Hospital and university laboratories ask us for a large upright refrigerator for reagents and samples in closed vessels.
We have none to offer and want one that our own works can build.

1. Volume 1,500 a year. Works cost no more than €1,900 each.
2. It stands in a bay 900 mm wide and 1,150 mm deep, under a 2,700 mm ceiling. At least 750 litres inside. Empty mass no more than 150 kg.
3. Any set point from 0 to +14 °C in rooms up to 30 °C. If the main control fails, the samples must not freeze.
4. Four shelves for 50 kg each, spread evenly, adjustable in steps of 40 mm or less. Plates of 127 x 85 mm must stand on them.
5. The door is opened 60 times a day for ten years. It falls shut from 75 degrees and stays open at 100. Opening takes no more than 60 N. It locks, and can be rehung on the other side on site.
6. With a neighbour 20 mm away, the door still opens to 90 degrees and the shelves come out.
7. Two people move it on a level floor without lifting gear, and it then stays put. Empty and shut, it must not tip at 10 degrees.
8. 230 V, 50 Hz, 250 W at most. No plumbing for defrost water.
9. Refrigerant with a warming potential below 150; if flammable, no more than 150 g.
10. The inside is wiped with detergent and 70% ethanol, and rinsed.
11. A closable way in for the customer's own probe with a 10 mm plug, and a volt-free alarm contact.
12. Laboratory staff can brush dust off the outer heat exchanger with one screwdriver as their only tool.

We cut, fold, weld, machine, paint and assemble. Regular suppliers cover castings, forgings, stampings, mouldings, extrusions, springs, wire goods, tube work, foam and electronics.

**Design reasoning**

**What the numbers ask for**

I size each shelf for 590 N, 60 kg, to keep a margin over the 50 kg asked. Ten years at 60 openings a day is 219,000 door cycles. The coldest case is 0 °C inside and 30 °C outside.

**Wall thickness against room**

The cabinet is 787 mm wide and 1,017 mm deep over everything. The sides have about 78 mm of foam. Over a mean area of 6.5 m², with foam of 0.024 W/m K, they leak 6.5 x 0.024 / 0.078 x 30 = 60 W. The door has only about 57 mm of foam, which adds about 4 W. Walls of 50 mm would leak 94 W for room that nobody asked for: the liner already encloses 629 x 865 x 1,543 mm, or 840 litres. A PVC breaker frame separates the painted steel shell from the cold liner.

**Cold machinery on the roof**

A machine space under the cabinet would lift the lowest shelf by its own height, about 275 mm. A coil hung inside would take most of the room above the top shelf. The ceiling height allows a third way: everything stands on the roof. The evaporator sits there in a two-part foam box. One fan lifts cabinet air through the coil, and the air falls behind a guide at the rear wall.

The refrigerant is R290. Isobutane would also meet the warming limit, but needs a larger compressor for the same cooling. The two coils hold about 0.32 litre; half full of liquid at 0.5 kg per litre, that is 80 g. The fans are brushless and the defrost heater is a sealed type for R290.

Melting 0.5 kg of frost with 120 W takes 0.5 x 334,000 / 120 = 1,390 s, or 23 minutes. The water runs to a tray in which the hot discharge pipe evaporates it. A second probe and thermostat, in series with the compressor's relay, stop the cooling if the main control does not.

**A liner that survives ethanol**

A thermoformed plastic liner has fine corners, but ethanol can crack it under stress. I use 0.6 mm stainless 304. Sides and back are one folded sheet. Floor and ceiling are shallow pressed pans with coved edges, roller-seamed to it. The floor is funnelled to a plugged drain. The cost aim keeps stainless sheet to the inside and its fixings: the outside in view is mostly painted steel, and most other sheet is galvanised.

**Shelves**

Wires at 23 mm pitch put at least three under an 85 mm plate. They rest on two cross bars and the frame's two ends. An inner bar takes about 216 N of the 590 N: 216 x 590 / 8 = 15,900 N mm. An 8 mm square bar sees about 190 MPa; an 8 mm round one would see 317 MPa, too near the 355 MPa yield. The slides hook into slotted uprights at 32.5 mm pitch. The uprights' studs pass through plain holes beside the slots: in the row, each would take a slot's place and leave a step of 65 mm.

**A door that stays within its own width**

A pin in the gap behind the door would throw the 60 mm door out past the cabinet's side at 90 degrees. I put the pivot inside the door's thickness, 21.5 mm from its edge. The corner then swings only 3 mm past the side, and at 90 degrees a shelf passes the gasket with 15 mm to spare.

The magnets pull 90 N in all, 372 mm from the pivot. At the grip, 760 mm out, that is 44 N. The closer adds about 6 N, and the gasket's bent lip takes about as much off.

**Closing it without lifting it**

The simple closer is a rising hinge worked by the door's weight. The spring closer gives 610 x 48 / 2π = 4,700 N mm when shut. A 25 kg door would have to rise 31 mm over 94 degrees to match that, and there are 8 mm above it. So a spring in the door's lower pivot tube presses a cam onto a cross pin. The cam climbs 12.5 mm in 94 degrees, then runs on flat lands up to 115 degrees. A screw head meets the lower bracket at 130.

The cam has ramps at both ends and the door has pivot tubes at both ends. Both are turned over to change the hand.

**Standing on four wheels**

With full shelves the cabinet weighs about 410 kg. By the usual rule I count on only three of the four castors: 137 kg each, so I buy castors rated at 150 kg. The 0.8 mm base sheet cannot take such point loads. Two 3 mm channels run the full depth, bolted to 8 mm cross members in the foam. The front castors swivel and have brakes.

**Processes at 1,500 a year**

- Shell, fascia, brackets and frames are laser-cut and folded, which needs no dedicated tools. Inside radii are at least the sheet's thickness.
- Door frame, breakers and gasket are extruded and mitred.
- The cam is investment cast and hardened, since its helical ramps would take long to mill.
- Fins are stamped; pipes and shelf frames are bent on machines.
- Most small plastic pieces are moulded with draft. Cabinet and door are foamed in fixtures, which bonds sheet and foam into one stiff wall.

The main bought parts are the castors, compressor, fans, heater, drier, lock, fascia hinges, magnets, probes and fasteners.

**Order of assembly**

1. Weld the shell, stick in its backing plates, fit the liner and foam the cabinet.
2. Set the foam box, evaporator and condensing set on the roof; braze the pipes and lag them.
3. Fit uprights, air guide, control box and fan cover.
4. Fit cheeks, top rail and fascia; close the foam box and fit the rear brace.
5. Add slides and shelves, hang the foamed door and bolt on the castor channels.
6. Evacuate, charge, seal and test.

**Check against the brief**

1. Cost: not costed. Folded sheet, bought castors and unpainted hidden parts serve it. Material, bought parts and labour must be priced against the €1,900 before release.
2. Bay: met, 787 x 1,017 x 2,135 mm in 900 x 1,150 x 2,700 mm; the raised fascia reaches 2,410 mm. Volume: met, about 840 litres against 750. Mass: missed. I aimed at 145 kg, but my estimate is 168 kg. The base frame's channels and cross members alone weigh 12 kg. Taking 90 mm off the depth would save only about 8 kg and leave barely 750 litres. Sides and door skin must go from 0.8 to 0.6 mm steel, which saves 4.9 x 0.2 x 7.85 = 7.7 kg; the other 10 kg and a margin have to be found in base frame, liner and a little depth, at some cost in stiffness, and the lighter cabinet must be weighed.
3. Temperature range and freeze protection: to be tested.
4. Load: the cross bars hold 60 kg by calculation, at 190 MPa against a yield of 355; their sag, the slides and the hooks are to be tested. Steps: met, 32.5 mm all the way up, where 40 are allowed. Plates: met, on three wires or more.
5. Closing from 75 degrees, and life: to be tested. Staying open at 100: met on a level floor, since the cam's lands run flat from 94 to 115 degrees; only friction holds the door there, and how much slope it bears is to be tested. Opening force: met by calculation, about 45 N of the 60 N allowed; suction just after closing is to be tested. Lock: met, its tongue reaches 10 mm into the door's top. Rehanging: met as drawn. The base sheet has its screw holes for the hinge plate on both sides; with one short on the left, it would have to be drilled on site. A stiffener is glued behind either lock hole, so that none has to be prised off and moved over, and a plug for 4 mm of steel closes the hole that is not in use.
6. Neighbour: met, 3 mm overhang in a gap of 20 mm; shelves clear by 15 mm.
7. Moving and braking: to be tested. Staying put: missed. The brakes hold the wheels but not the swivels; the front castors must be a type that locks both. One with this plate and height has to be chosen, and its lock drawn. Tipping: the worst line is about 280 mm from a centre of mass about 1,100 mm up, or 14 degrees; to be tested after the weight is cut, since a lighter base and less depth lower the angle.
8. Power: met while cooling, as compressor, fans, light and display take 200 + 13 + 2 = 215 W of the 250 W. The 120 W heater on top would make 335 W, so the control must never run it with the compressor; that interlock isn't in the model yet. No plumbing: met in layout; whether the tray dries fast enough is to be tested.
9. Refrigerant: R290 meets the limit, with a warming potential of about 3 against 150; the charge, roughly 80 g where 150 g are allowed, is to be settled by test.
10. Cleaning: met for the stainless liner and its drain; the PVC frames, gasket, lamp window, ABS port sleeve and shelf coating are to be tested with ethanol.
11. Probe and alarm: met but for one slit, with a plugged 12 mm port for the 10 mm plug, a relay contact and a spare cable gland. To close the port round a probe's cable, its stopper needs a slit, which is not drawn yet.
12. Dust: met. With the door open, one screw frees the fascia, which folds up.

Weak spots: the shelves have no front stop and can be pulled right out, and 50 kg can then fall on someone. Each slide needs a stop, and each shelf a lug on either side for it to catch, so that the shelf halts halfway until it is released by hand. The release has still to be worked out, and so has a closer guide sideways, where the shelf now has 2 mm of play on either side. At 2,135 mm the cabinet does not pass a 2.1 m doorway upright. That stays open: the buyer has still to tell us which doorways it must pass, and a machine space of less height may have to follow.

The model that follows has neither the shelf stops, nor the lighter cabinet, nor the castors that lock wheel and swivel, nor the heater's interlock, nor the stopper's slit yet. All hold up its release: the shelf stops because a load can fall, the rest because the brief calls for them.

design.py (build123d, millimetres) builds the pieces and their assembly, and ends with product, the parts list, where each made piece names the folder of its shop programs. Its other words: bodies: what moves as one, the first standing still; joins: how the copies of a body hold; joints: a tree, each at 0 in the pose drawn; stops: copies that meet at the end of a range; followers: pushed along until they touch; springs: their two ends; order: each copy with the way it comes from, and how far; show: about six seconds of the product at work; bends: pressed aside as the other moves; carries: the load of its use; yearly: how many are made in a year; spec: the ratings, loads, sizes and flows of such a product; harnesses: wires and cables with their ends, holds and runs, cut to length. Part 1 of 4:

FILE: design.py
"""Upright laboratory refrigerator, 871 L: foamed cabinet, self-closing door, R290 circuit on the roof."""
from math import atan2, degrees, hypot, pi, radians, sqrt, tan

from build123d import *


# Cabinet; y = 0 is the face that the gasket seals on
WIDTH, DEPTH, HEIGHT = 787, 1017, 2135
DOOR_T, DOOR_GAP = 60, 12
HALF, FRONT = WIDTH / 2, -DOOR_T - DOOR_GAP
BACK = DEPTH + FRONT - 2  # display and lock stand proud
BASE, ROOF, TOP = 153, 1853, 2130
MID = (BASE + ROOF) / 2
BACK_T, SKIN, LINER, SHEET, STOUT, PLATE = 0.5, 0.8, 0.6, 1, 1.5, 6  # gauges
RIM, LAP, EDGE_R = 38, 20, 10  # steel round the opening, lap flanges, the front's upright edges
CLEAR, CLINCH, RIVET_NUT, NUT_HEAD = 4.8, {4: 5.4, 6: 8.7}, 6, 0.5  # holes for M4 screws, clinch nuts and rivet nuts
SEAT = ROOF + NUT_HEAD  # what is screwed to the roof stands on the rivet nuts' heads
BREAKER_W, BREAKER_T, BREAKER_D = 42.5, 1.5, 12
LINER_X = HALF - RIM - BREAKER_W + BREAKER_T
PAN_X = LINER_X + LINER  # the floor and ceiling pans lap outside the liner's wall
SILL, CEILING = BASE + HALF - PAN_X, ROOF - HALF + PAN_X
LINER_FRONT, LINER_BACK = 2, 865
LINER_R, COVE, LINER_FOOT, LINER_HEAD = 20, 15, 252, CEILING - 16  # upright corners, coves of floor and ceiling, the two seams
SEAM_LAP, MOUTH_R, RUN_OUT = 10, 2, 45  # the coves run out into the breaker's corners
FLOOR_BEAD, BEAD_ROOT, BEAD_CREST, WELL, WELL_R, WELL_DRAFT, STEP_Y = 10, 6, 4, 15, 22, 20, 18  # beads round the sunken floor
FLOOR_FALL, FUNNEL, DRAIN_LAND = 0.9, 6, 70  # degrees toward the door; further drop to the flat round the drain
FLOOR_RIM, CEILING_RIM, ROOM_H = LINER_FOOT + SEAM_LAP - SILL, CEILING - LINER_HEAD + SEAM_LAP, 60
FLOOR_BACK = LINER_BACK + 0.6  # the floor's rear rim leans onto the wall
DRAIN_Y, DRAIN_D, DRAIN_RIM, DISH = 240, 22, 50, 1.5
FLOOR_PAN, DRAIN = Pos(0, 0, SILL) * Rot(FLOOR_FALL, 0, 0), Pos(0, DRAIN_Y, -WELL - FUNNEL)
DRAIN_AT = (FLOOR_PAN * DRAIN * Pos(0, 0, -DISH)).position
DRAIN_L = 75  # ends as a spigot under the base
PORT_AT, PORT_D, PORT_RIM = (-270, 150), 12, 26  # 12 mm sensor port
WALL, ROOT_R = 2, 0.6  # mouldings and profiles, and the roots of their ribs

# Castors: 100 mm wheels, plate 95 x 70, holes 76 x 45
TRACK, CASTOR_IN, CASTOR_H = 675, 60, 122
CASTOR_PLATE, CASTOR_HOLES, CASTOR_T, BOLT_CLEAR = (70, 95), (45, 76), 3, 9
CHANNEL_W, WEB_W, WEB_H, WEB_T, BOLT_GAP, CROSS_NOTCH = 76, 45, 14, 2.5, 11, (31, 3)
CROSS_PLATE_Z, CROSS_PLATE = CASTOR_H + CASTOR_T + WEB_H, (CHANNEL_W - 2 * CASTOR_T - 1, 2 * CASTOR_IN - 2)
BACKING_IN, BACKING_PAD, BACKING_WAIST, BACKING_T = 80, (76, 136), 50, 8
BOLTS_IN, BOLT_L, SLEEVE_D, SLEEVE_L = 132, 45, 12, BASE - CASTOR_H - CASTOR_T  # bolts that hold the channels to the base
WHEEL_D, WHEEL_W, AXLE_D, FORK_W, FORK_T, TRAIL = 100, 32, 10, 41, 2.5, 38
AXLE_Z, CROWN_Z = WHEEL_D / 2 - CASTOR_H, -13
PEDAL_AT, PEDAL_SWING, NOSE_REACH, NOSE_W, NOSE_ANGLE = (-72, -20), 30, 7, 3, -86  # the brake's pivot and cam
PAWL_T, PAWL_R, PAWL_FOOT, PAWL_RIVET, PAWL_HOLES = 1, 1.5, 12, 4, [(-10, -26), (10, -26)]
PAWL_ROOT, PAWL_KNEE, PAWL_TIP = (-32, CROWN_Z - FORK_T), (-69, -25.5), (-77, -37)  # unloaded

# Door, alike at both ends so that it can be turned over
DOOR_Z, DOOR_H, CAP_T = 155, 1690, 2
DOOR_HOLD, DOOR_SWING = 115, 130  # it stands open at the first, and is cushioned from there to its stop
DOOR_MID, DOOR_BACK = DOOR_Z + DOOR_H / 2, -DOOR_GAP - WALL
GRIP_Y, GRIP_W, GRIP_DEPTH = -48, 18, 24
RETURN_W, RETURN_R = 14, 4  # the skin's two returns
GASKET_IN, GASKET_W = 16, 22
GASKET_T, LIP, DART_W, DART_H, MAGNET = 0.6, 1.8, 5, 8, (9, 3)
RIDGE_IN, RIDGE_W, RIDGE_H = 78, 22, 10
PIVOT, PIVOT_D, SQUARE, TAIL = (372, -52), 14, 10, 14
TUBE, TUBE_WALL, TUBE_R, TUBE_L, BUSH_L, BEAD = 30, 2, 4, 240, 20, 0.5  # closer's housing
TUBE_IN = TUBE - 2 * TUBE_WALL
CROSS_Z, CROSS_D, CROSS_HOLE = 38, 6, 5.97  # cross pin above the lower bracket
CAM_D, CAM_H, CAM_NOSE, CAM_LEAD, CAM_LIFT, CUSHION = 24, 58, 21, 48, 12.5, 2
CAM_Z, SHIM = CROSS_Z + CROSS_D / 2 - CAM_LIFT - CUSHION, 2.5
SPRING_WIRE, SPRING_COILS, SPRING_FREE, SPRING_L = 4, 16, 140, 110  # 610 N shut, 870 N open
SPRING_Z, SPRING_TAIL = CAM_Z + CAM_H + SHIM, 36  # the nut starts on the tail while the spring is free
SPINDLE_L, PIN_L = SPRING_Z + SPRING_L, 26
HINGE_X, HINGE_Z, HINGE_PITCH, HINGE_W, HINGE_FOOT, HINGE_TOP = 338, 161, 32, 96, 119, 168
BRACKET_X, BRACKET_W = 349, 88
BRACKET_SCREWS = [(BRACKET_X + x, z) for x, z in [(-23, 135), (0, 126), (23, 135)]]
PLATE_HOLES = [(HINGE_X + side * (x - HINGE_X), z) for x, z in BRACKET_SCREWS for side in (-1, 1)]  # for either hand
STOP_AT, STOP_HEAD, STOP_PLAY, STOP_PAD = (BRACKET_X, PIVOT[1] + 6), 13, 0.5, (16, 28)
UPPER_AT, UPPER_PITCH, UPPER_PAD, LOWER_PAD, LOWER_PAD_Z = (335, 35), 30, (70, 50), (80, 16), 163
LOWER_HOLES = [(k * HINGE_PITCH, LOWER_PAD_Z - HINGE_Z) for k in (-1, 0, 1)]

# Fascia
HINGES_X, LEAF, KNUCKLE, LEAF_CLEAR, LEAF_HOLES = 327, (50, 20, 1.2), 5, 3.8, [(-17, 9.9), (0, 12.9), (17, 9.9)]  # leaves
FASCIA_Z, FASCIA_AXIS, FASCIA_SWING = 1855, (0, TOP + KNUCKLE / 2), 180  # it folds up past centre onto two bumpers
DISPLAY, DISPLAY_Z, DISPLAY_HOLE, SCREEN = 100, 1924, 86, 30
BARB, BARB_WINDOW, BOARD_WINDOW, BEZEL_T, FOIL, FOIL_T = 0.8, (40, 1.3), (40, 1.65), 2, 34, 0.3
LOCK_X, LOCK_Z = 330, 1871
LOCK_D, LOCK_FLAT, LOCK_L, LOCK_GRIP, TONGUE, STIFFENER = 16, 13.5, 20, 20.2, (20, 36, 4), (80, 90, 3)
KEEPER, KEEPER_Y = (58, 8, 14), FRONT + LOCK_GRIP + TONGUE[2] / 2  # pocket for the tongue
CATCH_Y, CATCH_SCREWS = -30, [(-15, 12), (15, 12)]
REED_AT, REED_D, REED_L, BUMPER_Y = (-260, -55), 19, 22, 33
CHEEK_L = BACK - 4  # the screw heads behind them stay inside the depth
CHEEK_X, CHEEK_PITCH, RAIL_X, RAIL_ZS = 373, 370, 382, (TOP - 15, TOP - 35)  # screws
BRACE_FOOT, BRACE_SCREWS = (240, 22), [(x, CHEEK_L - 16) for x in (-100, 100)]

# Shelves and what carries them
PITCH, UPRIGHT_Z, UPRIGHT_CELLS, STUD_CELLS, SHELF_CELLS = 32.5, 255, 44, (2, 22, 42), (7, 18, 28, 38)
UPRIGHT_W, UPRIGHT_D, SLOT, STUD_ASIDE = 30, 8, (4, 18), (8, 10)  # the studs stand beside the slots, clear of a lifted shelf
UPRIGHT_X, SHELF_Y = LINER_X - UPRIGHT_D, 435
SLIDE_H, SLIDE_W, SLIDE_T = 24, 21.5, 1.5
HOOK_Z, HOOK_NECK, HOOK_TIP, HOOK_HEEL = 9, 12, 22, 1.5
SHELF_W, SHELF_D, SHELF_R, ROD, WIRE, WIRES, WIRE_PITCH = 606, 788, 16, 8, 3, 25, 23
SHELF_OUT = 400  # a shelf is drawn so far to load it
SLIDE_L, STUD_PAD = SHELF_D + 2 * SLIDE_T, 50  # pads behind the liner carry the studs
TRUSS, TRUSS_DROP, UPSTAND, UPSTAND_H = 6, 13, 5, 40
SET_DOWN = 0.04  # crossed wires sink into each other at the weld

# Air way
GUIDE_W, GUIDE_D, GUIDE_Z, GUIDE_STUD = 585, 25 + LINER, 1278, (281, 1298)
GUIDE_Y, COVER_FRONT, COVER_H = LINER_BACK - GUIDE_D, 430, 21
COVER_Y, COVER_STUDS = (COVER_FRONT + GUIDE_Y) / 2, (560, 340)
FAN, FAN_T, FAN_FLANGE, FAN_PITCH, FAN_BORE, FAN_HUB, FAN_Y = 120, 38, 5, 105, 115.6, 54, 640
SHAFT, SHAFT_Y, OUTLET, OUTLET_Y, OUTLET_SLOTS, OUTLET_PITCH = (126, 134), 636, (390, 18), 850, 32, 12
LIGHT_Y, LIGHT_BOARD, LIGHT_PITCH, LIGHT_WINDOW, LENS = 480, (280, 20), 266, (230, 20), (246, 34)

# Deck
DECK, DECK_Y, DECK_PLUG, DECK_FLOOR, DECK_TOP = (600, 400), 715, (470, 350), 1893, 2126
CHAMBER, POCKET, STRAP_SCREWS = (408, 300), (520, 134), (622, 300)
SEAL, SEAL_W, SEAL_H, SEAL_GROOVE = (558, 370), 8, 10, 7  # sponge, squeezed by 30%
WIRE_WAYS = [(110, 7), (150, 7), (232, 4)]  # x and width of the grooves for leads

# Refrigerant circuit
COIL_PITCH, COIL_TUBE, COIL_WALL, PIPE, PIPE_WALL, PIPE_R, SOCKET, STICK_OUT = 40, 10, 0.9, 8, 0.7, 16, 10, 15
FIN, FIN_T, FIN_Z, END_W, FOOT_W, FOOT_HOLE = (80, 160), 0.2, 4, 120, 28, (18, 52)
COIL_HOLE = COIL_TUBE - 0.06  # the tubes are expanded into it
LEVELS = [FIN_Z + COIL_PITCH * (level + 0.5) for level in range(4)]
EVAP_L, EVAP_PITCH, EVAP_Y, COND_L, COND_PITCH, COND_Y = 399, 3.5, 770, 200, 2.5, 90
HEATER_D, HEATER_L, HEATER_AT = 8, 380, (2 - FIN[0] / 2, 16)  # low in the face where the air enters
PAN, PAN_BOSS, PAN_GATE, SPOUT_X, SPOUT_Z, SPOUT_D, SPOUT_L = (510, 128, 32), 25, -20, -180, 5.6, 10, 15
PAN_FALL, HOSE_FALL = (1, 1.5), 10  # degrees along and across the pan; drop of the hose to the tray
FRAME, FRAME_Y, FRAME_SCREWS = (260, 410, 12), 230, (284, 380)
EVAP_Z, COND_Z = DECK_FLOOR + PAN_BOSS, SEAT + FRAME[2]
SPLIT, SHROUD_Y, SHROUD_SCREWS = EVAP_Z + LEVELS[3], COND_Y + END_W / 2, [(-85, 18), (85, 18)]
POT, POT_Y, POT_FEET, MOUNT_H, STUB_Z = (195, 150, 170), 345, (176, 128), 20, 105
STUB_X, STUB_Y = -POT[0] / 2 - STICK_OUT, POT[1] / 2 + STICK_OUT
PROCESS_Z, PROCESS_L, PINCH_L = 173, 80, 12
TRAY, TRAY_AT = (160, 250, 28), (-242, 370)
DRIER_AT, DRIER_D, DRIER_L = (-165, 95, COND_Z + LEVELS[0]), 25, 100
CAPILLARY, CAPILLARY_WALL, SUCTION_X, SUCTION_Y, RISER_Y, LAGGING = 2, 0.65, -250, 90, 262, 9
LOOP_Y, LOOP_R, LOOP_PITCH, LOOP_TURNS = 225, 18, 3, 14
STAY_Y, STAY_W, STAY_EAR, CLIP_T, CLIP_TAB, MASTIC = 150, 96, 24, 2, 9, (14, 6, 44)
STAY_X, EAR_Y = DRIER_AT[0] - DRIER_D / 2 - CLIP_T, STAY_Y + STAY_W / 2 + 2 * STOUT
PROBE_D, PROBE_HOLE, PROBE_L, PROBE_Z = 6, 5.94, 30, (LEVELS[2] + LEVELS[3]) / 2

# Control box
BOX, BOX_AT, BOX_SCREWS, LID_PLAY = (200, 220, 60), (255, 215), [(-70, -50), (45, 70)], 0.4
BOARD_T, STANDOFF_H, POWER_BOARD, POWER_AT, DISPLAY_BOARD = 1.6, 10, (160, 120), (-5, -25), (80, 80)
TRIMMER_AT = (-54, -52)  # sets the safety thermostat through a hole in the lid
POWER_HOLES = [(-75, -55), (75, -55), (-75, 55), (75, 55), (28, 55)]  # the last backs the mains terminals
ENTRY_Z, LID_SCREW_Z, GLAND_XS, BOND_AT, STUD_FLANGE = 30, 52, (-65, 5, -30, 40), (195, 50), 1
LUG_Z, LUG_T, TOOTHED_T = 3.2, 0.8, 0.5
GROMMETS = [((70, BOX[1] / 2), (0, 1, 0)), ((-BOX[0] / 2, -55), (-1, 0, 0)), ((20, -BOX[1] / 2), (0, -1, 0))]
CORD_D, CORD_CLIP, CLIP_REACH, PLUG_AT, PLUG_D = 6.3, (338, 490), 11, (-349, 250), 37

UP, DOWN = (Align.CENTER, Align.CENTER, Align.MIN), (Align.CENTER, Align.CENTER, Align.MAX)
SIDES = (-1, 1)


def grid(dx, dy, x=0, y=0):
    return [(x + i * dx / 2, y + j * dy / 2) for i in SIDES for j in SIDES]


def facing(point, way):
    return Plane(point, z_dir=way).location


def stiles(width):
    return [Rot(0, turn, 0) * Pos(-width / 2, 0, 0) for turn in (0, 180)]


def rails(height):
    return [Rot(0, 90, 0) * place for place in stiles(height)]


# Places
CASTOR_PLACES = [Pos(side * TRACK / 2, y, CASTOR_H) for y in (CASTOR_IN, BACK - CASTOR_IN) for side in SIDES]
BASE_HOLES = grid(CASTOR_HOLES[0], BACK - 2 * BOLTS_IN, y=BACK / 2)
CABINET, DOOR = Pos(0, 0, MID), Pos(0, 0, DOOR_MID)
DOOR_ENDS = [(-1, DOOR_Z + CAP_T), (1, DOOR_Z + DOOR_H - CAP_T)]  # way out, and the cap's inner face
CLOSER = Pos(*PIVOT, BASE)
EVAPORATOR, CONDENSER, COMPRESSOR = Pos(0, EVAP_Y, EVAP_Z), Pos(0, COND_Y, COND_Z), Pos(0, POT_Y, COND_Z)
COVER_Z = CEILING - COVER_H
FAN_PLACES = [Pos(0, FAN_Y, COVER_Z + SHEET), Pos(0, SHROUD_Y + SHEET, COND_Z + FIN_Z + FIN[1] / 2) * Rot(-90, 0, 0)]
AIR_CLIPS = [FAN_PLACES[0] * Pos(side * FAN_PITCH / 2, FAN_PITCH / 2, FAN_T) * Rot(0, 0, 90 + 90 * side) for side in SIDES]
PROBES = [*[facing((clip * Pos(CLIP_REACH, 0, 4)).position + (0, 6, 0), (0, -1, 0)) for clip in AIR_CLIPS],  # cut-out, air, coil
          EVAPORATOR * facing((EVAP_L / 2 - 22, 0, PROBE_Z), (1, 0, 0))]
HEATER = EVAPORATOR * facing((-HEATER_L / 2, *HEATER_AT), (1, 0, 0))
CONTROL = Pos(*BOX_AT, SEAT)
GLAND_PLACES = [CONTROL * facing((x, BOX[1] / 2, ENTRY_Z), (0, 1, 0)) for x in GLAND_XS]
EARTHS = [*[Pos(x - 17, 52) for x in GLAND_XS[:3]],  # for compressor, cord, heater and cabinet
          facing((-60, SHEET - BOX[1] / 2, ENTRY_Z), (0, -1, 0))]
EARTH_SEATS = [*[CONTROL * stud * Pos(0, 0, SHEET) for stud in EARTHS], Pos(*BOND_AT, ROOF + STUD_FLANGE)]
PROCESS_STUB = facing((0, -STUB_Y, PROCESS_Z), (0, -1, 1))
LOCK = Pos(-LOCK_X, FRONT, LOCK_Z) * Rot(90, 0, 0)
HINGE_PLACES = [Pos(side * HINGES_X, 0, TOP) * Rot(0, 0, -90) for side in SIDES]
PANEL = Pos(0, FRONT, DISPLAY_Z) * Rot(-90, 0, 0)
WALLS = [Pos(0, SHELF_Y, 0) * Rot(0, 0, turn) * Pos(UPRIGHT_X, 0, 0) for turn in (180, 0)]
UPRIGHT_PLACES = [wall * Pos(0, side * (SLIDE_L / 2 - 1), UPRIGHT_Z) for wall in WALLS for side in SIDES]
STUD_HOLES = [(SHELF_Y + side * (SLIDE_L / 2 - 1 + STUD_ASIDE[0]), UPRIGHT_Z + PITCH * cell + STUD_ASIDE[1])
              for side in SIDES for cell in STUD_CELLS]
WALL_STUDS = [facing((side * LINER_X, *at), (-side, 0, 0)) for side in SIDES for at in STUD_HOLES]
BACK_STUDS = [facing((side * GUIDE_STUD[0], LINER_BACK, GUIDE_STUD[1]), (0, -1, 0)) for side in SIDES]
TOP_STUDS = [facing((*at, CEILING), (0, 0, -1)) for at in grid(*COVER_STUDS, y=COVER_Y)]
BEHIND = Pos(0, 0, -LINER - STOUT)
CEILING_PAN = Pos(0, 0, CEILING) * Rot(0, 180, 0)
CEILING_WINDOWS = [((0, SHAFT_Y), SHAFT, 4), *[((OUTLET_PITCH * (k - (OUTLET_SLOTS - 1) / 2), OUTLET_Y), (10, OUTLET[1]), 1) for k in range(OUTLET_SLOTS)]]
CEILING_HOLES = [((-PORT_AT[0], PORT_AT[1]), PORT_D + 2 * STOUT), *[(at, 4) for at in grid(*COVER_STUDS, y=COVER_Y)]]
STUD_PADS = [place * BEHIND for place in WALL_STUDS + BACK_STUDS + TOP_STUDS]
SLIDE_ZS = [UPRIGHT_Z + PITCH * cell - SLOT[1] / 2 - HOOK_Z for cell in SHELF_CELLS]
SHELVES = [Pos(0, SHELF_Y, z + SLIDE_T + ROD / 2) for z in SLIDE_ZS]

# Centre lines of wires and pipes
FRAME_PATH = [(x * (SHELF_W - ROD) / 2, y * (SHELF_D - ROD) / 2, 0) for x, y in [(1, 0), (1, 1), (-1, 1), (-1, -1), (1, -1), (1, 0)]]
TRUSS_R = 1.5 * TRUSS
TRUSS_PEAK = TRUSS_R * (sqrt(2) - 1)
TRUSS_HALF = [(TRUSS_DROP + TRUSS_PEAK, -TRUSS_DROP), (254, -TRUSS_DROP), (254 + TRUSS_DROP, 0), (282, 0)]
TRUSS_PATH = [*[(-x, 0, z) for x, z in TRUSS_HALF[::-1]], (0, 0, TRUSS_PEAK), *[(x, 0, z) for x, z in TRUSS_HALF]]
UPSTAND_PATH = [(x * (WIRES - 2) * WIRE_PITCH / 2, 0, z * UPSTAND_H) for x, z in [(-1, 0), (-1, 1), (1, 1), (1, 0)]]
COND_END, COND_ROW = -COND_L / 2 - STICK_OUT + SOCKET, COND_Y - COIL_PITCH / 2
EVAP_END, EVAP_ROW = -EVAP_L / 2 - STICK_OUT + SOCKET, EVAP_Y - COIL_PITCH / 2
PORT_Z, DIP_Z, INLET_Z = COND_Z + STUB_Z, ROOF + 10, COND_Z + LEVELS[3]
DIP_IN, DIP_OUT, DIP_FRONT, DIP_BACK, CROSS_Y = -285, STAY_X - STOUT - CLIP_T - PIPE / 2, 290, 445, 472
DISCHARGE_PATH = [(STUB_X + SOCKET, POT_Y, PORT_Z), (DIP_IN, POT_Y, PORT_Z), (DIP_IN, POT_Y, DIP_Z), (DIP_IN, DIP_BACK, DIP_Z),
                  (DIP_OUT, DIP_BACK, DIP_Z), (DIP_OUT, DIP_FRONT, DIP_Z), (DIP_OUT, DIP_FRONT, INLET_Z),
                  (DIP_OUT, COND_ROW, INLET_Z), (COND_END, COND_ROW, INLET_Z)]
LIQUID_X, LIQUID_Y, LIQUID_Z = DRIER_AT
LIQUID_PATH = [(COND_END, COND_ROW, LIQUID_Z), (LIQUID_X, COND_ROW, LIQUID_Z), (LIQUID_X, LIQUID_Y + SOCKET, LIQUID_Z)]
CAPILLARY_IN = [(LIQUID_X, LIQUID_Y + DRIER_L - SOCKET, LIQUID_Z), (LIQUID_X, LOOP_Y, LIQUID_Z)]
LOOP_TOP, FEED_Y, FEED_Z = LIQUID_Z + LOOP_TURNS * LOOP_PITCH, EVAP_ROW - 36, EVAP_Z + LEVELS[0]
EXCHANGER = [(SUCTION_X, SUCTION_Y), (LIQUID_X, SUCTION_Y)]  # the capillary is soldered under this loop of the suction pipe
CAPILLARY_OUT = [(LIQUID_X, LOOP_Y, LOOP_TOP), (LIQUID_X, RISER_Y, LOOP_TOP),
                 *[(*at, SPLIT - (PIPE + CAPILLARY) / 2) for at in [(LIQUID_X, RISER_Y), *EXCHANGER[::-1], (SUCTION_X, FEED_Y)]],
                 (SUCTION_X, FEED_Y, FEED_Z), (SUCTION_X, EVAP_ROW, FEED_Z), (EVAP_END + 5, EVAP_ROW, FEED_Z)]
SUCTION_PATH = [*[(*at, SPLIT) for at in [(EVAP_END, EVAP_ROW), (SUCTION_X, EVAP_ROW), *EXCHANGER, (LIQUID_X, CROSS_Y), (0, CROSS_Y)]],
                (0, CROSS_Y, PORT_Z), (0, POT_Y + STUB_Y - SOCKET, PORT_Z)]
LAGGING_PATH = [(SUCTION_X, DECK_Y - DECK[1] / 2, SPLIT), *SUCTION_PATH[2:-1], (0, POT_Y + STUB_Y, PORT_Z)]
HOSE_Z = DECK_FLOOR + SPOUT_Z
HOSE_PATH = [*[(SPOUT_X, EVAP_Y - PAN[1] / 2 - y, HOSE_Z) for y in (2, SPOUT_L + 5)],
             (SPOUT_X, CROSS_Y, HOSE_Z - HOSE_FALL), (SPOUT_X, CROSS_Y, ROOF + 6)]
HOSE_HOLE = (SPOUT_X, -DECK[1] / 2, HOSE_Z - 0.7 * HOSE_FALL - SPLIT)  # in the deck's front wall
LARGE_CLIPS = [Plane((STAY_X, STAY_Y, z - way * (DRIER_D / 2 + CLIP_TAB)), (0, 0, way), (1, 0, 0)).location for z, way in ((LIQUID_Z, -1), (SPLIT, 1))]
DIP_BOSS = ((DIP_IN + DIP_OUT) / 2, DIP_BACK - PIPE / 2 - CLIP_TAB, DIP_Z + PIPE / 2)
SMALL_CLIPS = [Plane((STAY_X - STOUT, STAY_Y + 35, INLET_Z - PIPE / 2 - CLIP_TAB), (0, 0, 1), (-1, 0, 0)).location,
               Plane(DIP_BOSS, (0, 1, 0), (0, 0, -1)).offset(-CLIP_T).location]


# Shapes that many pieces share
def strip(points, t, radii=None):
    """Section of bent sheet. The metal lies left of the path; inside radii are one thickness unless given."""
    ways = [(Vector(b) - Vector(a)).normalized() for a, b in zip(points, points[1:])]
    stations = [(Vector(points[0]), ways[0])]
    for corner, a, b, r in zip(points[1:], ways, ways[1:], radii or [t] * len(ways)):
        setback = (r + t * (a.cross(b).Z > 0)) * tan(radians(a.get_angle(b) / 2))
        stations += [(Vector(corner) - a * setback, a), (Vector(corner) + b * setback, b)]
    stations.append((Vector(points[-1]), ways[-1]))
    near, far = [[at + Vector(-way.Y, way.X) * depth for at, way in stations] for depth in (0, t)]
    with BuildSketch() as section:
        with BuildLine():
            for k, way in enumerate(ways):
                for side in (near, far):
                    Line(side[2 * k:2 * k + 2])
                    if k:
                        TangentArc(side[2 * k], side[2 * k - 1], tangent=-way)
            Line(near[0], far[0])
            Line(near[-1], far[-1])
        make_face()
    return section.sketch


def channel(width, height, t, radius=None):
    return strip([(-width / 2, height), (-width / 2, 0), (width / 2, 0), (width / 2, height)], t, [radius or t] * 2)


def pan(width, depth, t, side_h, end_h, end_l=None):
    """Sheet on z = 0 with four flanges folded up and relieved corners."""
    with BuildPart() as part:
        with BuildSketch(Plane.XZ):
            add(channel(width, side_h, t))
        extrude(amount=depth / 2 - 2 * t, both=True)
        with BuildSketch(Plane.YZ):
            add(channel(depth, end_h, t))
        extrude(amount=(end_l or width - 4 * t) / 2, both=True)
    return part.part


def flat(size, t, radius, holes=(), d=0):
    with BuildPart() as part:
        with BuildSketch():
            RectangleRounded(*size, radius)
            for hole in holes:
                with Locations(hole):
                    Circle(d / 2, mode=Mode.SUBTRACT)
        extrude(amount=t)
    return part.part


def ring(outside, bore, height):
    with BuildPart() as part:
        Cylinder(outside / 2, height, align=UP)
        if bore:
            Hole(bore / 2)
    return part.part


def swept(path, d, wall=0):
    with BuildPart() as part:
        with BuildSketch(Plane(path @ 0, z_dir=path % 0)):
            Circle(d / 2)
            if wall:
                Circle(d / 2 - wall, mode=Mode.SUBTRACT)
        sweep(path=path)
    return part.part


def bent(points, radius, d, wall=0):
    return swept(FilletPolyline(*points, radius=radius).wire(), d, wall)


def mitred(section, length):
    """One side of a frame, along z; the section's x runs inward."""
    with BuildPart() as part:
        extrude(section, amount=length, both=True)
        for side in SIDES:
            split(bisect_by=Plane((0, 0, side * length / 2), z_dir=(-1, 0, -side)))
    return part.part


def tub(size, radius):
    """Open moulding on z = 0, drafted from its rim."""
    with BuildPart() as part:
        with BuildSketch(Plane.XY.offset(size[2])):
            RectangleRounded(*size[:2], radius)
        extrude(amount=-size[2], taper=1)
        with BuildSketch(Plane.XY.offset(size[2])):
            RectangleRounded(size[0] - 2 * WALL, size[1] - 2 * WALL, radius - WALL)
        extrude(amount=WALL - size[2], taper=1, mode=Mode.SUBTRACT)
        fillet(part.edges().group_by(Axis.Z)[1], ROOT_R)
    return part.part


# Cabinet
def make_side_panel():
    with BuildPart() as part:
        extrude(strip([(LAP, BACK - SKIN), (0, BACK - SKIN), (0, 0), (RIM, 0)], SKIN), amount=ROOF - MID, both=True)
        with Locations(*[facing((HALF - HINGE_X - HINGE_PITCH, 0, side * (MID - HINGE_Z)), (0, -1, 0)) for side in SIDES]):
            Hole(2.75, SKIN)
    return part.part


def end_panel():
    with BuildPart() as part:
        with Locations((0, (BACK - SKIN) / 2)):
            add(pan(WIDTH - 2 * SKIN, BACK - SKIN, SKIN, LAP, LAP, WIDTH - 2 * RIM))
        with Locations((0, SKIN / 2, LAP)):
            Box(WIDTH - 2 * RIM, SKIN, RIM - LAP, align=UP)
    return part.part


def make_base_panel():
    with BuildPart() as part:
        add(end_panel())
        with GridLocations(TRACK, 0, 2, 1), Locations(*BASE_HOLES):
            Hole(4.5)
        with Locations((0, DRAIN_AT.Y)):
            Hole(DRAIN_D / 2 + 0.3)
        with Locations(*[facing((x, 0, HINGE_Z - BASE), (0, -1, 0)) for x in (-HINGE_X, HINGE_PITCH - HINGE_X, HINGE_X - HINGE_PITCH, HINGE_X)]):
            Hole(2.75, SKIN)
    return part.part


CHEEK_SCREWS = [(side * CHEEK_X, CHEEK_L / 2 + k * CHEEK_PITCH) for side in SIDES for k in (-1, 0, 1)]
TRAY_SCREWS = [(TRAY_AT[0] - TRAY[0] / 2 - 14, TRAY_AT[1] + side * 70) for side in SIDES]
STAY_SCREWS = [(STAY_X - FOOT_HOLE[0], STAY_Y + side * 30) for side in SIDES]
UPPER_SCREWS = [(UPPER_AT[0] + side * UPPER_PITCH / 2, UPPER_AT[1]) for side in SIDES]
ON_ROOF = {"cheeks": (SKIN, CHEEK_SCREWS), "tray": (WALL, TRAY_SCREWS), "catch": (STOUT, CATCH_SCREWS), "cord": (2, [CORD_CLIP]),
           "deck": (SKIN, grid(*STRAP_SCREWS, y=DECK_Y)), "frame": (STOUT, grid(*FRAME_SCREWS, y=FRAME_Y)),
           "box": (SHEET, [(BOX_AT[0] + x, BOX_AT[1] + y) for x, y in BOX_SCREWS]),
           "stay": (STOUT, STAY_SCREWS), "brace": (SHEET, BRACE_SCREWS)}
ROOF_NUTS = [at for _, points in ON_ROOF.values() for at in points]


def make_roof_panel():
    with BuildPart() as part:
        add(end_panel(), rotation=(0, 180, 0))
        with BuildSketch():
            with Locations((0, DECK_Y)):
                Rectangle(*DECK_PLUG)
            with Locations(PORT_AT):
                Circle(PORT_D / 2 + WALL)
            with Locations(*[(side * x, y) for x, y in UPPER_SCREWS for side in SIDES]):
                Circle(3.3)
            with Locations(*ROOF_NUTS):
                Circle(RIVET_NUT / 2)
        extrude(amount=-SKIN, mode=Mode.SUBTRACT)
    return part.part


def make_back_panel():
    """A plain galvanised sheet"""
    with BuildPart() as part:
        Box(WIDTH - 4, ROOF - BASE - 4, BACK_T, align=DOWN)
    return part.part


def make_liner_wall():
    """Both sides and the back, wrapped from one sheet."""
    path = [(LINER_X, LINER_FRONT), (LINER_X, LINER_BACK), (-LINER_X, LINER_BACK), (-LINER_X, LINER_FRONT)]
    with BuildPart() as part:
        with BuildSketch(Plane.XY.offset(LINER_FOOT)):
            add(strip(path[::-1], LINER, [LINER_R] * 2))
        extrude(amount=LINER_HEAD - LINER_FOOT)
        with Locations(*WALL_STUDS, *BACK_STUDS):
            Hole(2, LINER)
    return part.part


def liner_plan(grow, back=LINER_BACK):
    """The inside of a pan's rim, larger by grow; it runs on past the front."""
    with BuildSketch() as plan:
        with Locations((0, -LAP)):
            Rectangle(2 * (PAN_X + grow), LAP + back + LINER + grow, align=(Align.CENTER, Align.MIN))
        fillet(plan.vertices().group_by(Axis.Y)[-1], LINER_R + LINER + grow)
    return plan.sketch


def coved_room(cove, grow, back=LINER_BACK):
    """The room in a pan on z = 0, larger by grow. Toward the open front its cove runs out to a small radius."""
    with BuildPart() as part:
        extrude(Plane.XY.offset(-grow) * liner_plan(grow, back), ROOM_H)
        fillet(part.edges().group_by(Axis.Z)[0].sort_by(Axis.Y)[1:], cove + grow)
        split(bisect_by=Plane.XZ.offset(-RUN_OUT), keep=Keep.BOTTOM)
        for y, radius in ((RUN_OUT, cove), (BREAKER_D, MOUTH_R), (-LAP, MOUTH_R)):
            with BuildSketch(Plane.XZ.offset(-y)) as section, Locations((0, -grow)):
                Rectangle(2 * (PAN_X + grow), ROOM_H, align=(Align.CENTER, Align.MIN))
                fillet(section.vertices().group_by(Axis.Y)[0], radius + grow)
        loft(ruled=True)
    return part.part


def well_plan(inset):
    rear = FLOOR_BACK + LINER - FLOOR_BEAD
    with BuildSketch() as plan, Locations((0, (rear + STEP_Y) / 2)):
        RectangleRounded(2 * (PAN_X - FLOOR_BEAD - inset), rear - STEP_Y - 2 * inset, WELL_R - inset)
    return plan.sketch


def floor_room(grow):
    """The sill and the beads along sides and back lie on z = 0. The floor is sunk between them in coves, and falls to the dished drain."""
    foot, setback = WELL * tan(radians(WELL_DRAFT)), tan(radians(45 - WELL_DRAFT / 2))
    floor, land = Plane.XY.offset(-WELL - grow), Plane(DRAIN).offset(-grow)
    with BuildPart() as part:
        extrude(floor.offset(WELL) * well_plan(-grow * setback), -WELL, taper=WELL_DRAFT)
        fillet(part.edges().group_by(Axis.Z)[0], COVE + grow)
        add(coved_room(BEAD_ROOT, grow, FLOOR_BACK))
        fillet(part.faces().filter_by(Plane.XY).sort_by(Axis.Z)[1].inner_wires()[0].edges(), BEAD_CREST - grow)
        with BuildSketch(floor):
            add(well_plan(foot + COVE * setback + 1))
        with BuildSketch(land):
            RectangleRounded(DRAIN_LAND, DRAIN_LAND, DRAIN_RIM / 2)
        loft()
        with Locations(land):
            Cone(DRAIN_RIM / 2 - 3 * DISH, DRAIN_RIM / 2, DISH, align=DOWN)
    return part.part


def ceiling_room(grow):
    return coved_room(COVE, grow)


def pressed(room, rim):
    """The sheet round a room, trimmed at the front and at the rim's height."""
    with BuildPart() as part:
        add(room(LINER))
        split(bisect_by=Plane.XY.offset(rim), keep=Keep.BOTTOM)
        split(bisect_by=Plane.XZ.offset(-LINER_FRONT - 1), keep=Keep.BOTTOM)
        add(room(0), mode=Mode.SUBTRACT)
    return part.part


def make_liner_floor():
    with BuildPart() as part:
        add(pressed(floor_room, FLOOR_RIM))
        with Locations(DRAIN):
            Hole(DRAIN_D / 2)
    return part.part


def make_liner_ceiling():
    """As it lies in the press; it is turned over about y."""
    with BuildPart() as part:
        add(pressed(ceiling_room, CEILING_RIM))
        with BuildSketch():
            for at, size, radius in CEILING_WINDOWS:
                with Locations(at):
                    RectangleRounded(*size, radius)
            for at, d in CEILING_HOLES:
                with Locations(at):
                    Circle(d / 2)
        extrude(amount=COVE, both=True, mode=Mode.SUBTRACT)
    return part.part


def breaker_section():
    """A lip lies behind the shell's flange, and a slot takes the liner's edge with its laps."""
    slot, back = BREAKER_W - BREAKER_T, SKIN + BREAKER_T
    lip = slot - 2 * LINER
    with BuildSketch() as section:
        Polygon((0, 0), (BREAKER_W, 0), (BREAKER_W, BREAKER_D), (slot, BREAKER_D), (slot, LINER_FRONT), (lip, LINER_FRONT),
                (lip, 6), (lip - BREAKER_T, 6), (lip - BREAKER_T, back), (-8, back), (-8, SKIN), (0, SKIN), align=None)
    return section.sketch


def make_breaker_stile():
    return mitred(breaker_section(), ROOF - BASE - 2 * RIM)


def make_breaker_rail():
    return mitred(breaker_section(), WIDTH - 2 * RIM)


BACKING_HOLES = [((side * TRACK + k * CASTOR_HOLES[0]) / 2, BOLTS_IN - BACKING_IN) for side in SIDES for k in SIDES]
CHANNEL_HOLES = [at for y in (CASTOR_IN, BACK - CASTOR_IN) for at in grid(*CASTOR_HOLES, y=y)] + BASE_HOLES


def make_castor_backing():
    """A cross member from castor to castor; two of them and the two channels make the base frame"""
    with BuildPart() as part:
        with BuildSketch() as plan:
            Rectangle(TRACK, BACKING_WAIST)
            with GridLocations(TRACK, 0, 2, 1):
                Rectangle(*BACKING_PAD)
            fillet(plan.vertices(), 8)
        extrude(amount=BACKING_T)
        with Locations(*BACKING_HOLES):
            Hole(4)
    return part.part


def make_lower_backing():
    return flat(LOWER_PAD, PLATE, 3, LOWER_HOLES, 5)


def make_upper_backing():
    return flat(UPPER_PAD, PLATE, 5, [(side * UPPER_PITCH / 2, 0) for side in SIDES], 6)


def make_stud_pad():
    return ring(STUD_PAD, 4, STOUT)


def make_drain_sleeve():
    """A stainless tube, welded flush into the dish."""
    return ring(DRAIN_D, DRAIN_D - 2 * SHEET, DRAIN_L)


def make_port_sleeve():
    """Lines the hole through the foam; it narrows from its flange down to the bore."""
    r, rim, length = PORT_D / 2, PORT_RIM / 2, ROOF - CEILING + 1
    mouth = r + length / 100
    with BuildPart() as part:
        with BuildSketch(Plane.XZ):
            Polygon((r, -length), (r + 1.2, -length), (mouth + 1.2, 0), (rim, 0), (rim, STOUT), (mouth, STOUT), align=None)
        revolve()
    return part.part


def stopper(bore):
    """Hollow and tapered, with a rim to pull it by."""
    r = bore / 2
    with BuildPart() as part:
        with BuildSketch(Plane.XZ):
            Polygon((0, -10), (r + 0.4, -10), (r + 1.1, 0), (r + 4, 0), (r + 5, 3), (r - 1.5, 3), (r - 2, -8), (0, -8), align=None)
        revolve()
    return part.part


def make_drain_stopper():
    return stopper(DRAIN_D - 3)


def make_port_stopper():
    return stopper(PORT_D)


CASTOR_BACKINGS = [Pos(0, y, BASE + SKIN) * Rot(0, 0, turn) for y, turn in ((BACKING_IN, 0), (BACK - BACKING_IN, 180))]
CHANNEL_BOLTS = [Pos(side * TRACK / 2 + x, y, CASTOR_H) for side in SIDES for x, y in BASE_HOLES]
CASTOR_BOLTS = [place * Pos(*at) for place in CASTOR_PLACES for at in grid(*CASTOR_HOLES)]
LOWER_BACKINGS = [Pos(side * HINGE_X, SKIN, LOWER_PAD_Z) * Rot(-90, 0, 0) for side in SIDES]
UPPER_BACKINGS = [Pos(side * UPPER_AT[0], UPPER_AT[1], ROOF - SKIN) * Rot(180, 0, 0) for side in SIDES]


def make_cabinet_foam():
    """Rigid polyurethane, foamed between shell and liner"""
    with BuildPart() as part:
        with Locations((0, BACK / 2, MID)):
            Box(WIDTH - 2 * SKIN, BACK - 2 * SKIN, ROOF - BASE - 2 * SKIN)
        chamfer(part.edges(), 3)
        extrude(Plane.XY.offset(LINER_FOOT) * liner_plan(0), LINER_HEAD - LINER_FOOT, mode=Mode.SUBTRACT)
        for room, rim, place in ((floor_room, FLOOR_RIM, FLOOR_PAN), (ceiling_room, CEILING_RIM, CEILING_PAN)):
            add(place * room(LINER).split(Plane.XY.offset(rim), Keep.BOTTOM), mode=Mode.SUBTRACT)
        with Locations(FLOOR_PAN * Pos(0, STEP_Y, -LINER)):  # the sill stays hollow, so that the fixture's plug draws out
            Box(2 * (PAN_X - BEAD_ROOT - 1), 2 * STEP_Y, WELL + 0.5, align=DOWN, mode=Mode.SUBTRACT)
        with Locations((0, OUTLET_Y, CEILING)):
            Box(*OUTLET, 2 * COVE, mode=Mode.SUBTRACT)
        with Locations((0, DECK_Y, CEILING + LINER)):
            Box(*DECK_PLUG, ROOF - CEILING, align=UP, mode=Mode.SUBTRACT)
        with Locations((*PORT_AT, ROOF)):
            Hole(PORT_D / 2 + WALL, ROOF - CEILING)
        with Locations(DRAIN_AT):
            Hole(DRAIN_D / 2, DRAIN_L)
        with Locations((0, 0, ROOF)), Locations(*ROOF_NUTS, *[(side * x, y) for x, y in UPPER_SCREWS for side in SIDES]):
            Hole(RIVET_NUT / 2, 13)
        with Locations(*CHANNEL_BOLTS):
            Cylinder(BOLT_CLEAR / 2, BOLT_L + 2, align=UP, mode=Mode.SUBTRACT)
        for piece, places in [(end_panel(), [Pos(0, 0, BASE), Pos(0, 0, ROOF) * Rot(0, 180, 0)]), (make_side_panel(), CABINET * stiles(WIDTH)),
                              (make_breaker_stile(), CABINET * stiles(WIDTH - 2 * RIM)), (make_breaker_rail(), CABINET * rails(ROOF - BASE - 2 * RIM)),
                              (make_castor_backing(), CASTOR_BACKINGS), (flat(LOWER_PAD, PLATE, 3), LOWER_BACKINGS),
                              (flat(UPPER_PAD, PLATE, 5), UPPER_BACKINGS), (ring(STUD_PAD, 0, PLATE), STUD_PADS)]:
            with Locations(*places):
                add(piece, mode=Mode.SUBTRACT)
    return part.part


# Castors
def make_castor_channel():
    """The lower corners of its front end back the hinge plate; the rest of that end is cut back from the screws' tips."""
    with BuildPart() as part:
        with BuildSketch(Plane.XZ):
            add(channel(CHANNEL_W, BASE - CASTOR_H, CASTOR_T))
        extrude(amount=-BACK)
        with Locations(*CHANNEL_HOLES):
            Hole(BOLT_CLEAR / 2)
        Box(WEB_W, 2, CASTOR_T, align=UP, mode=Mode.SUBTRACT)
        with Locations((0, 0, 3 * CASTOR_T)):
            Box(CHANNEL_W, 2, BASE - CASTOR_H, align=UP, mode=Mode.SUBTRACT)
    return part.part


def make_castor_web():
    """A short inner channel over each castor. Its two webs carry the cross plate, and are notched where the bolts pass."""
    with BuildPart() as part:
        with BuildSketch(Plane.XZ):
            add(channel(WEB_W, WEB_H, WEB_T))
        extrude(amount=CROSS_PLATE[1] / 2, both=True)
        with Locations(*grid(*CASTOR_HOLES)):
            Box(6 * WEB_T, BOLT_GAP, WEB_H, align=UP, mode=Mode.SUBTRACT)
    return part.part


def make_cross_plate():
    """Spans the channel on the webs; its upturned ends bear under the base on both sides of a notch."""
    width, length, height = *CROSS_PLATE, BASE - CROSS_PLATE_Z
    with BuildPart() as part:
        with BuildSketch(Plane.YZ):
            add(channel(length, height, CASTOR_T))
        extrude(amount=width / 2, both=True)
        with Locations((0, 0, height)):
            Box(CROSS_NOTCH[0], length, CROSS_NOTCH[1], align=DOWN, mode=Mode.SUBTRACT)
        with Locations(*grid(*CASTOR_HOLES)):
            Hole(BOLT_CLEAR / 2)
    return part.part


def make_castor_sleeve():
    """Takes a bolt's pull between the channel's floor and the base"""
    return ring(SLEEVE_D, BOLT_CLEAR, SLEEVE_L)


def castor_plate():
    return Pos(0, 0, -CASTOR_T) * flat(CASTOR_PLATE, CASTOR_T, 7.5, grid(*CASTOR_HOLES), BOLT_CLEAR)


def fork(outline, top, trail):
    """Two pressed legs under a crown, with the axle bolt."""
    with BuildPart() as part:
        with BuildSketch(Plane.XZ), Locations(Pos(0, top) * Rot(0, 0, 180)):
            add(channel(FORK_W + 2 * FORK_T, CASTOR_H, FORK_T))
        extrude(amount=WHEEL_D, both=True)
        with BuildSketch(Plane.YZ) as side:
            Polygon(*outline, align=None)
            fillet(side.vertices().group_by(Axis.Y)[0], 10)
        extrude(amount=FORK_W, both=True, mode=Mode.INTERSECT)
        with Locations(facing((0, -trail, AXLE_Z), (1, 0, 0))):
            Cylinder(AXLE_D / 2, FORK_W + 21)
        with BuildSketch(*[Plane((s * (FORK_W / 2 + FORK_T), -trail, AXLE_Z), z_dir=(s, 0, 0)) for s in SIDES]):
            RegularPolygon(8, 6, major_radius=False)
        extrude(amount=6.5)
    return part.part


def make_swivel_plate():
    with BuildPart() as part:
        add(castor_plate())
        with Locations((0, 0, -CASTOR_T)):
            Cone(29, 23, 4.8, align=DOWN)  # upper ball race
            Cylinder(6, 13, align=DOWN)  # king pin
        with Locations((0, 0, -15.7)):
            Cone(6, 9, 3, align=DOWN)
    return part.part


def make_swivel_fork():
    front = PEDAL_AT[0] - 6
    with BuildPart() as part:
        add(fork([(32, CROWN_Z), (PEDAL_AT[0], CROWN_Z), (front, -16), (front, -26), (-49, AXLE_Z - 13), (-32, AXLE_Z - 13), (32, -23)], CROWN_Z, TRAIL))
        with Locations((0, 0, CROWN_Z)):
            Cone(32, 29, 5, align=UP)  # lower ball race
            Cylinder(6.1, 12, mode=Mode.SUBTRACT)
        with Locations(facing((0, *PEDAL_AT), (1, 0, 0))):
            Cylinder(2.5, FORK_W + 7)
        with Locations((0, 0, PAWL_ROOT[1] - PAWL_T)), Locations(*PAWL_HOLES):
            Cylinder(PAWL_RIVET / 2, PAWL_T, align=UP)
            Cylinder(PAWL_RIVET, 1.5, align=DOWN)
    return part.part


def make_brake_pedal():
    """Its nose rides over the pawl's knee. The crown stops its shoulder when the brake is off, and its heel past centre."""
    crown = PAWL_ROOT[1] - PEDAL_AT[1]
    heel = [Vector(7, z).rotate(Axis.Z, -PEDAL_SWING) for z in (crown - FORK_T, crown)]
    with BuildPart() as part:
        with BuildSketch(Plane.YZ), Locations(PEDAL_AT):
            Circle(3.3)
            Polygon((0, 3.3), (-14, -4), (-39, -10), (-39, -12.5), (-14, -6.5), (0, -3.3), align=None)
        extrude(amount=FORK_W / 2 - 0.4, both=True)
        with BuildSketch(Plane.YZ), Locations(PEDAL_AT):  # shoulder, heel and nose
            Polygon((0, 4), (-4, crown), (-14, -6.5), (0, -4), *heel, align=None)
            SlotCenterPoint(*[Vector(reach, 0).rotate(Axis.Z, NOSE_ANGLE) for reach in (NOSE_REACH / 2, NOSE_REACH)], NOSE_W)
        extrude(amount=WHEEL_W / 2, both=True)
        with Locations(facing((0, *PEDAL_AT), (1, 0, 0))):
            Hole(2.6)
    return part.part


def make_brake_pawl():
    """A spring leaf, riveted under the crown. It presses on the pedal's greased nose, which bends its tip onto the tread"""
    y, z = PAWL_ROOT
    with BuildPart() as part:
        with BuildSketch(Plane.YZ):
            add(strip([(y + PAWL_FOOT, z), PAWL_ROOT, PAWL_KNEE, PAWL_TIP], PAWL_T, [PAWL_R] * 2))
        extrude(amount=WHEEL_W / 2, both=True)
        with Locations(*PAWL_HOLES):
            Hole(PAWL_RIVET / 2)
    return part.part


def make_fixed_fork():
    """The rear castors do not swivel"""
    with BuildPart() as part:
        add(castor_plate())
        add(fork([(22, 0), (-22, 0), (-11, AXLE_Z - 13), (11, AXLE_Z - 13)], -CASTOR_T, 0))
    return part.part


def make_wheel():
    with BuildPart() as part:
        Cylinder(WHEEL_D / 2, WHEEL_W)
        fillet(part.edges().filter_by(GeomType.CIRCLE), 8)
        with Locations(*[(0, 0, side * WHEEL_W / 2) for side in SIDES]):
            Cylinder(35, 18, mode=Mode.SUBTRACT)
        Cylinder(11, FORK_W - 0.4)
        Hole(AXLE_D / 2 + 0.1)
    return part.part


# Door
def door_plan():
    with BuildSketch() as plan:
        with Locations((0, FRONT)):
            Rectangle(WIDTH, DOOR_BACK - FRONT, align=(Align.CENTER, Align.MIN))
        fillet(plan.vertices().group_by(Axis.Y)[0], EDGE_R + SKIN)
        with Locations((-HALF, GRIP_Y)):
            Rectangle(GRIP_DEPTH, GRIP_W, align=Align.MIN, mode=Mode.SUBTRACT)
        fillet([plan.vertices().sort_by_distance(corner)[0] for corner in ((-HALF, GRIP_Y), (HALF, DOOR_BACK))], RETURN_R + SKIN)
    return plan.sketch

def make_door_skin():
    path = [(RETURN_W - HALF, GRIP_Y), (-HALF, GRIP_Y), (-HALF, FRONT), (HALF, FRONT), (HALF, DOOR_BACK), (HALF - RETURN_W, DOOR_BACK)]
    with BuildPart() as part:
        extrude(strip(path, SKIN, [RETURN_R, EDGE_R, EDGE_R, RETURN_R]), amount=DOOR_H / 2 - CAP_T, both=True)
    return part.part


def grip_section():
    return strip([(12, DOOR_BACK), (0, DOOR_BACK), (0, GRIP_Y + GRIP_W), (GRIP_DEPTH, GRIP_Y + GRIP_W),
                  (GRIP_DEPTH, GRIP_Y - SKIN), (RETURN_R + 1, GRIP_Y - SKIN)], WALL, [1] * 4)


def make_door_grip():
    with BuildPart() as part:
        extrude(grip_section(), amount=DOOR_H / 2 - CAP_T, both=True)
    return part.part


def make_door_cap():
    with BuildPart() as part:
        with BuildSketch():
            add(door_plan())
            with Locations(PIVOT):
                RectangleRounded(TUBE_IN + 0.4, TUBE_IN + 0.4, 2, mode=Mode.SUBTRACT)
            with Locations(STOP_AT):
                Circle(4.2, mode=Mode.SUBTRACT)
            with Locations((-LOCK_X, KEEPER_Y)):
                RectangleRounded(*KEEPER[:2], 1, mode=Mode.SUBTRACT)
            with Locations(REED_AT):
                Circle(REED_D / 2 + 0.1, mode=Mode.SUBTRACT)
        extrude(amount=CAP_T / 2, both=True)
    return part.part


def make_pivot_tube():
    with BuildPart() as part:
        with BuildSketch():
            RectangleRounded(TUBE, TUBE, TUBE_R)
            RectangleRounded(TUBE_IN, TUBE_IN, TUBE_R - TUBE_WALL, mode=Mode.SUBTRACT)
        extrude(amount=TUBE_L)
    return part.part


def make_stop_backing():
    return flat(STOP_PAD, BACKING_T, 3, [(0, 0)], 8)


def make_lock_keeper():
    return tub((KEEPER[0] + 2 * WALL, KEEPER[1] + 2 * WALL, KEEPER[2]), WALL + 1)


def door_frame_section():
    """Carries the gasket's groove, and the ridge round the inner panel."""
    groove, y, neck, root = GASKET_IN + GASKET_W / 2, -DOOR_GAP, 1.7, 4.4
    with BuildSketch() as section:
        add(strip([(RIDGE_IN + RIDGE_W + 4, y), (RIDGE_IN + RIDGE_W, y), (RIDGE_IN + RIDGE_W - 4, y + RIDGE_H), (RIDGE_IN + 2, y + RIDGE_H),
                   (RIDGE_IN, y), (groove + neck, y), (groove + root, y - DART_H), (groove - root, y - DART_H),
                   (groove - neck, y), (0, y)], WALL, [1] * 8))
        chamfer(section.vertices().sort_by_distance((0, y))[0], 1.5)  # swings past the hinge plate
    return section.sketch


def make_door_stile():
    return mitred(door_frame_section(), DOOR_H)


def make_door_rail():
    return mitred(door_frame_section(), WIDTH)


def make_door_panel():
    with BuildPart() as part:
        Box(WIDTH - 2 * RIDGE_IN + LAP, DOOR_H - 2 * RIDGE_IN + LAP, LINER, align=UP)
    return part.part


def gasket_section():
    """Barbed dart, foot, folded bellows, the magnet's chamber, and an outer lip that the cabinet presses flat."""
    t, edge, chamber = GASKET_T, GASKET_W / 2, MAGNET[0] / 2 + GASKET_T
    foot, back = 1 - DOOR_GAP, -MAGNET[1] - 2 * t
    fold = (foot + back) / 2
    dart = [(x, y - DOOR_GAP) for x, y in [(1.5, 0.5 - DART_H), (DART_W / 2 + 1.2, -6), (DART_W / 2, -2.4), (DART_W / 2, 0), (edge, 0)]]
    outside = [*dart, (edge, foot), (chamber, foot), (edge, fold - t / 2), (edge, fold + t / 2), (chamber, back), (chamber, 0)]
    hollow = [(chamber - 2 * t, foot), (edge - t, fold), (chamber - 2 * t, back)]
    with BuildSketch() as section, Locations((edge, 0)):
        for half, mode in ((outside, Mode.ADD), (hollow, Mode.SUBTRACT)):
            Polygon(*half, *[(-x, y) for x, y in half[::-1]], align=None, mode=mode)
        Polygon((-chamber, 0), (-edge, LIP), (-edge, LIP - t), (-chamber, -t), align=None)
        for size, y in ((MAGNET, back / 2), ((2.5, 3.5), -DOOR_GAP - DART_H / 2)):
            with Locations((0, y)):
                Rectangle(*size, mode=Mode.SUBTRACT)
    return section.sketch


def make_gasket_stile():
    return mitred(gasket_section(), DOOR_H - 2 * GASKET_IN)


def make_gasket_rail():
    return mitred(gasket_section(), WIDTH - 2 * GASKET_IN)


def magnet_strip(length):
    with BuildPart() as part, Locations((GASKET_W / 2, -GASKET_T - MAGNET[1] / 2)):
        Box(*MAGNET, length - 2 * GASKET_IN - GASKET_W)
    return part.part


def in_door(x, y):
    """A place on the inner face of each cap, with z into the door."""
    return [Pos(x, y, z) * Rot(90 + 90 * way, 0, 0) for way, z in DOOR_ENDS]


PANEL_PLACE = Pos(0, DOOR_BACK, DOOR_MID) * Rot(90, 0, 0)


def make_door_foam():
    with BuildPart() as part:
        with BuildSketch(Plane.XY.offset(DOOR_MID)):
            add(door_plan())
            offset(amount=-LINER)
            with Locations((-HALF, GRIP_Y)):
                Rectangle(GRIP_DEPTH, 2 * (SKIN + WALL), mode=Mode.SUBTRACT)
        extrude(amount=DOOR_H / 2 - CAP_T, both=True)
        with BuildSketch(Plane(PANEL_PLACE)):  # room for the gasket's groove
            for inset, mode in ((GASKET_IN + 4.5, Mode.ADD), (GASKET_IN + GASKET_W - 4.5, Mode.SUBTRACT)):
                Rectangle(WIDTH - 2 * inset, DOOR_H - 2 * inset, mode=mode)
        extrude(amount=DART_H, mode=Mode.SUBTRACT)
        for piece, places in [(make_door_skin(), [DOOR]), (make_door_grip(), [DOOR * Pos(-HALF, 0)]), (make_door_panel(), [PANEL_PLACE]),
                              (make_door_stile(), DOOR * stiles(WIDTH)), (make_door_rail(), DOOR * rails(DOOR_H)),
                              (flat((TUBE, TUBE), TUBE_L, TUBE_R), in_door(*PIVOT)), (flat(STOP_PAD, BACKING_T + 2, 3), in_door(*STOP_AT)),
                              (flat([s + 2 * WALL for s in KEEPER[:2]], KEEPER[2], WALL + 1), in_door(-LOCK_X, KEEPER_Y)),
                              (ring(REED_D + 1, 0, REED_L - CAP_T), in_door(*REED_AT))]:
            with Locations(*places):
                add(piece, mode=Mode.SUBTRACT)
    return part.solids().sort_by(SortBy.VOLUME)[-1]
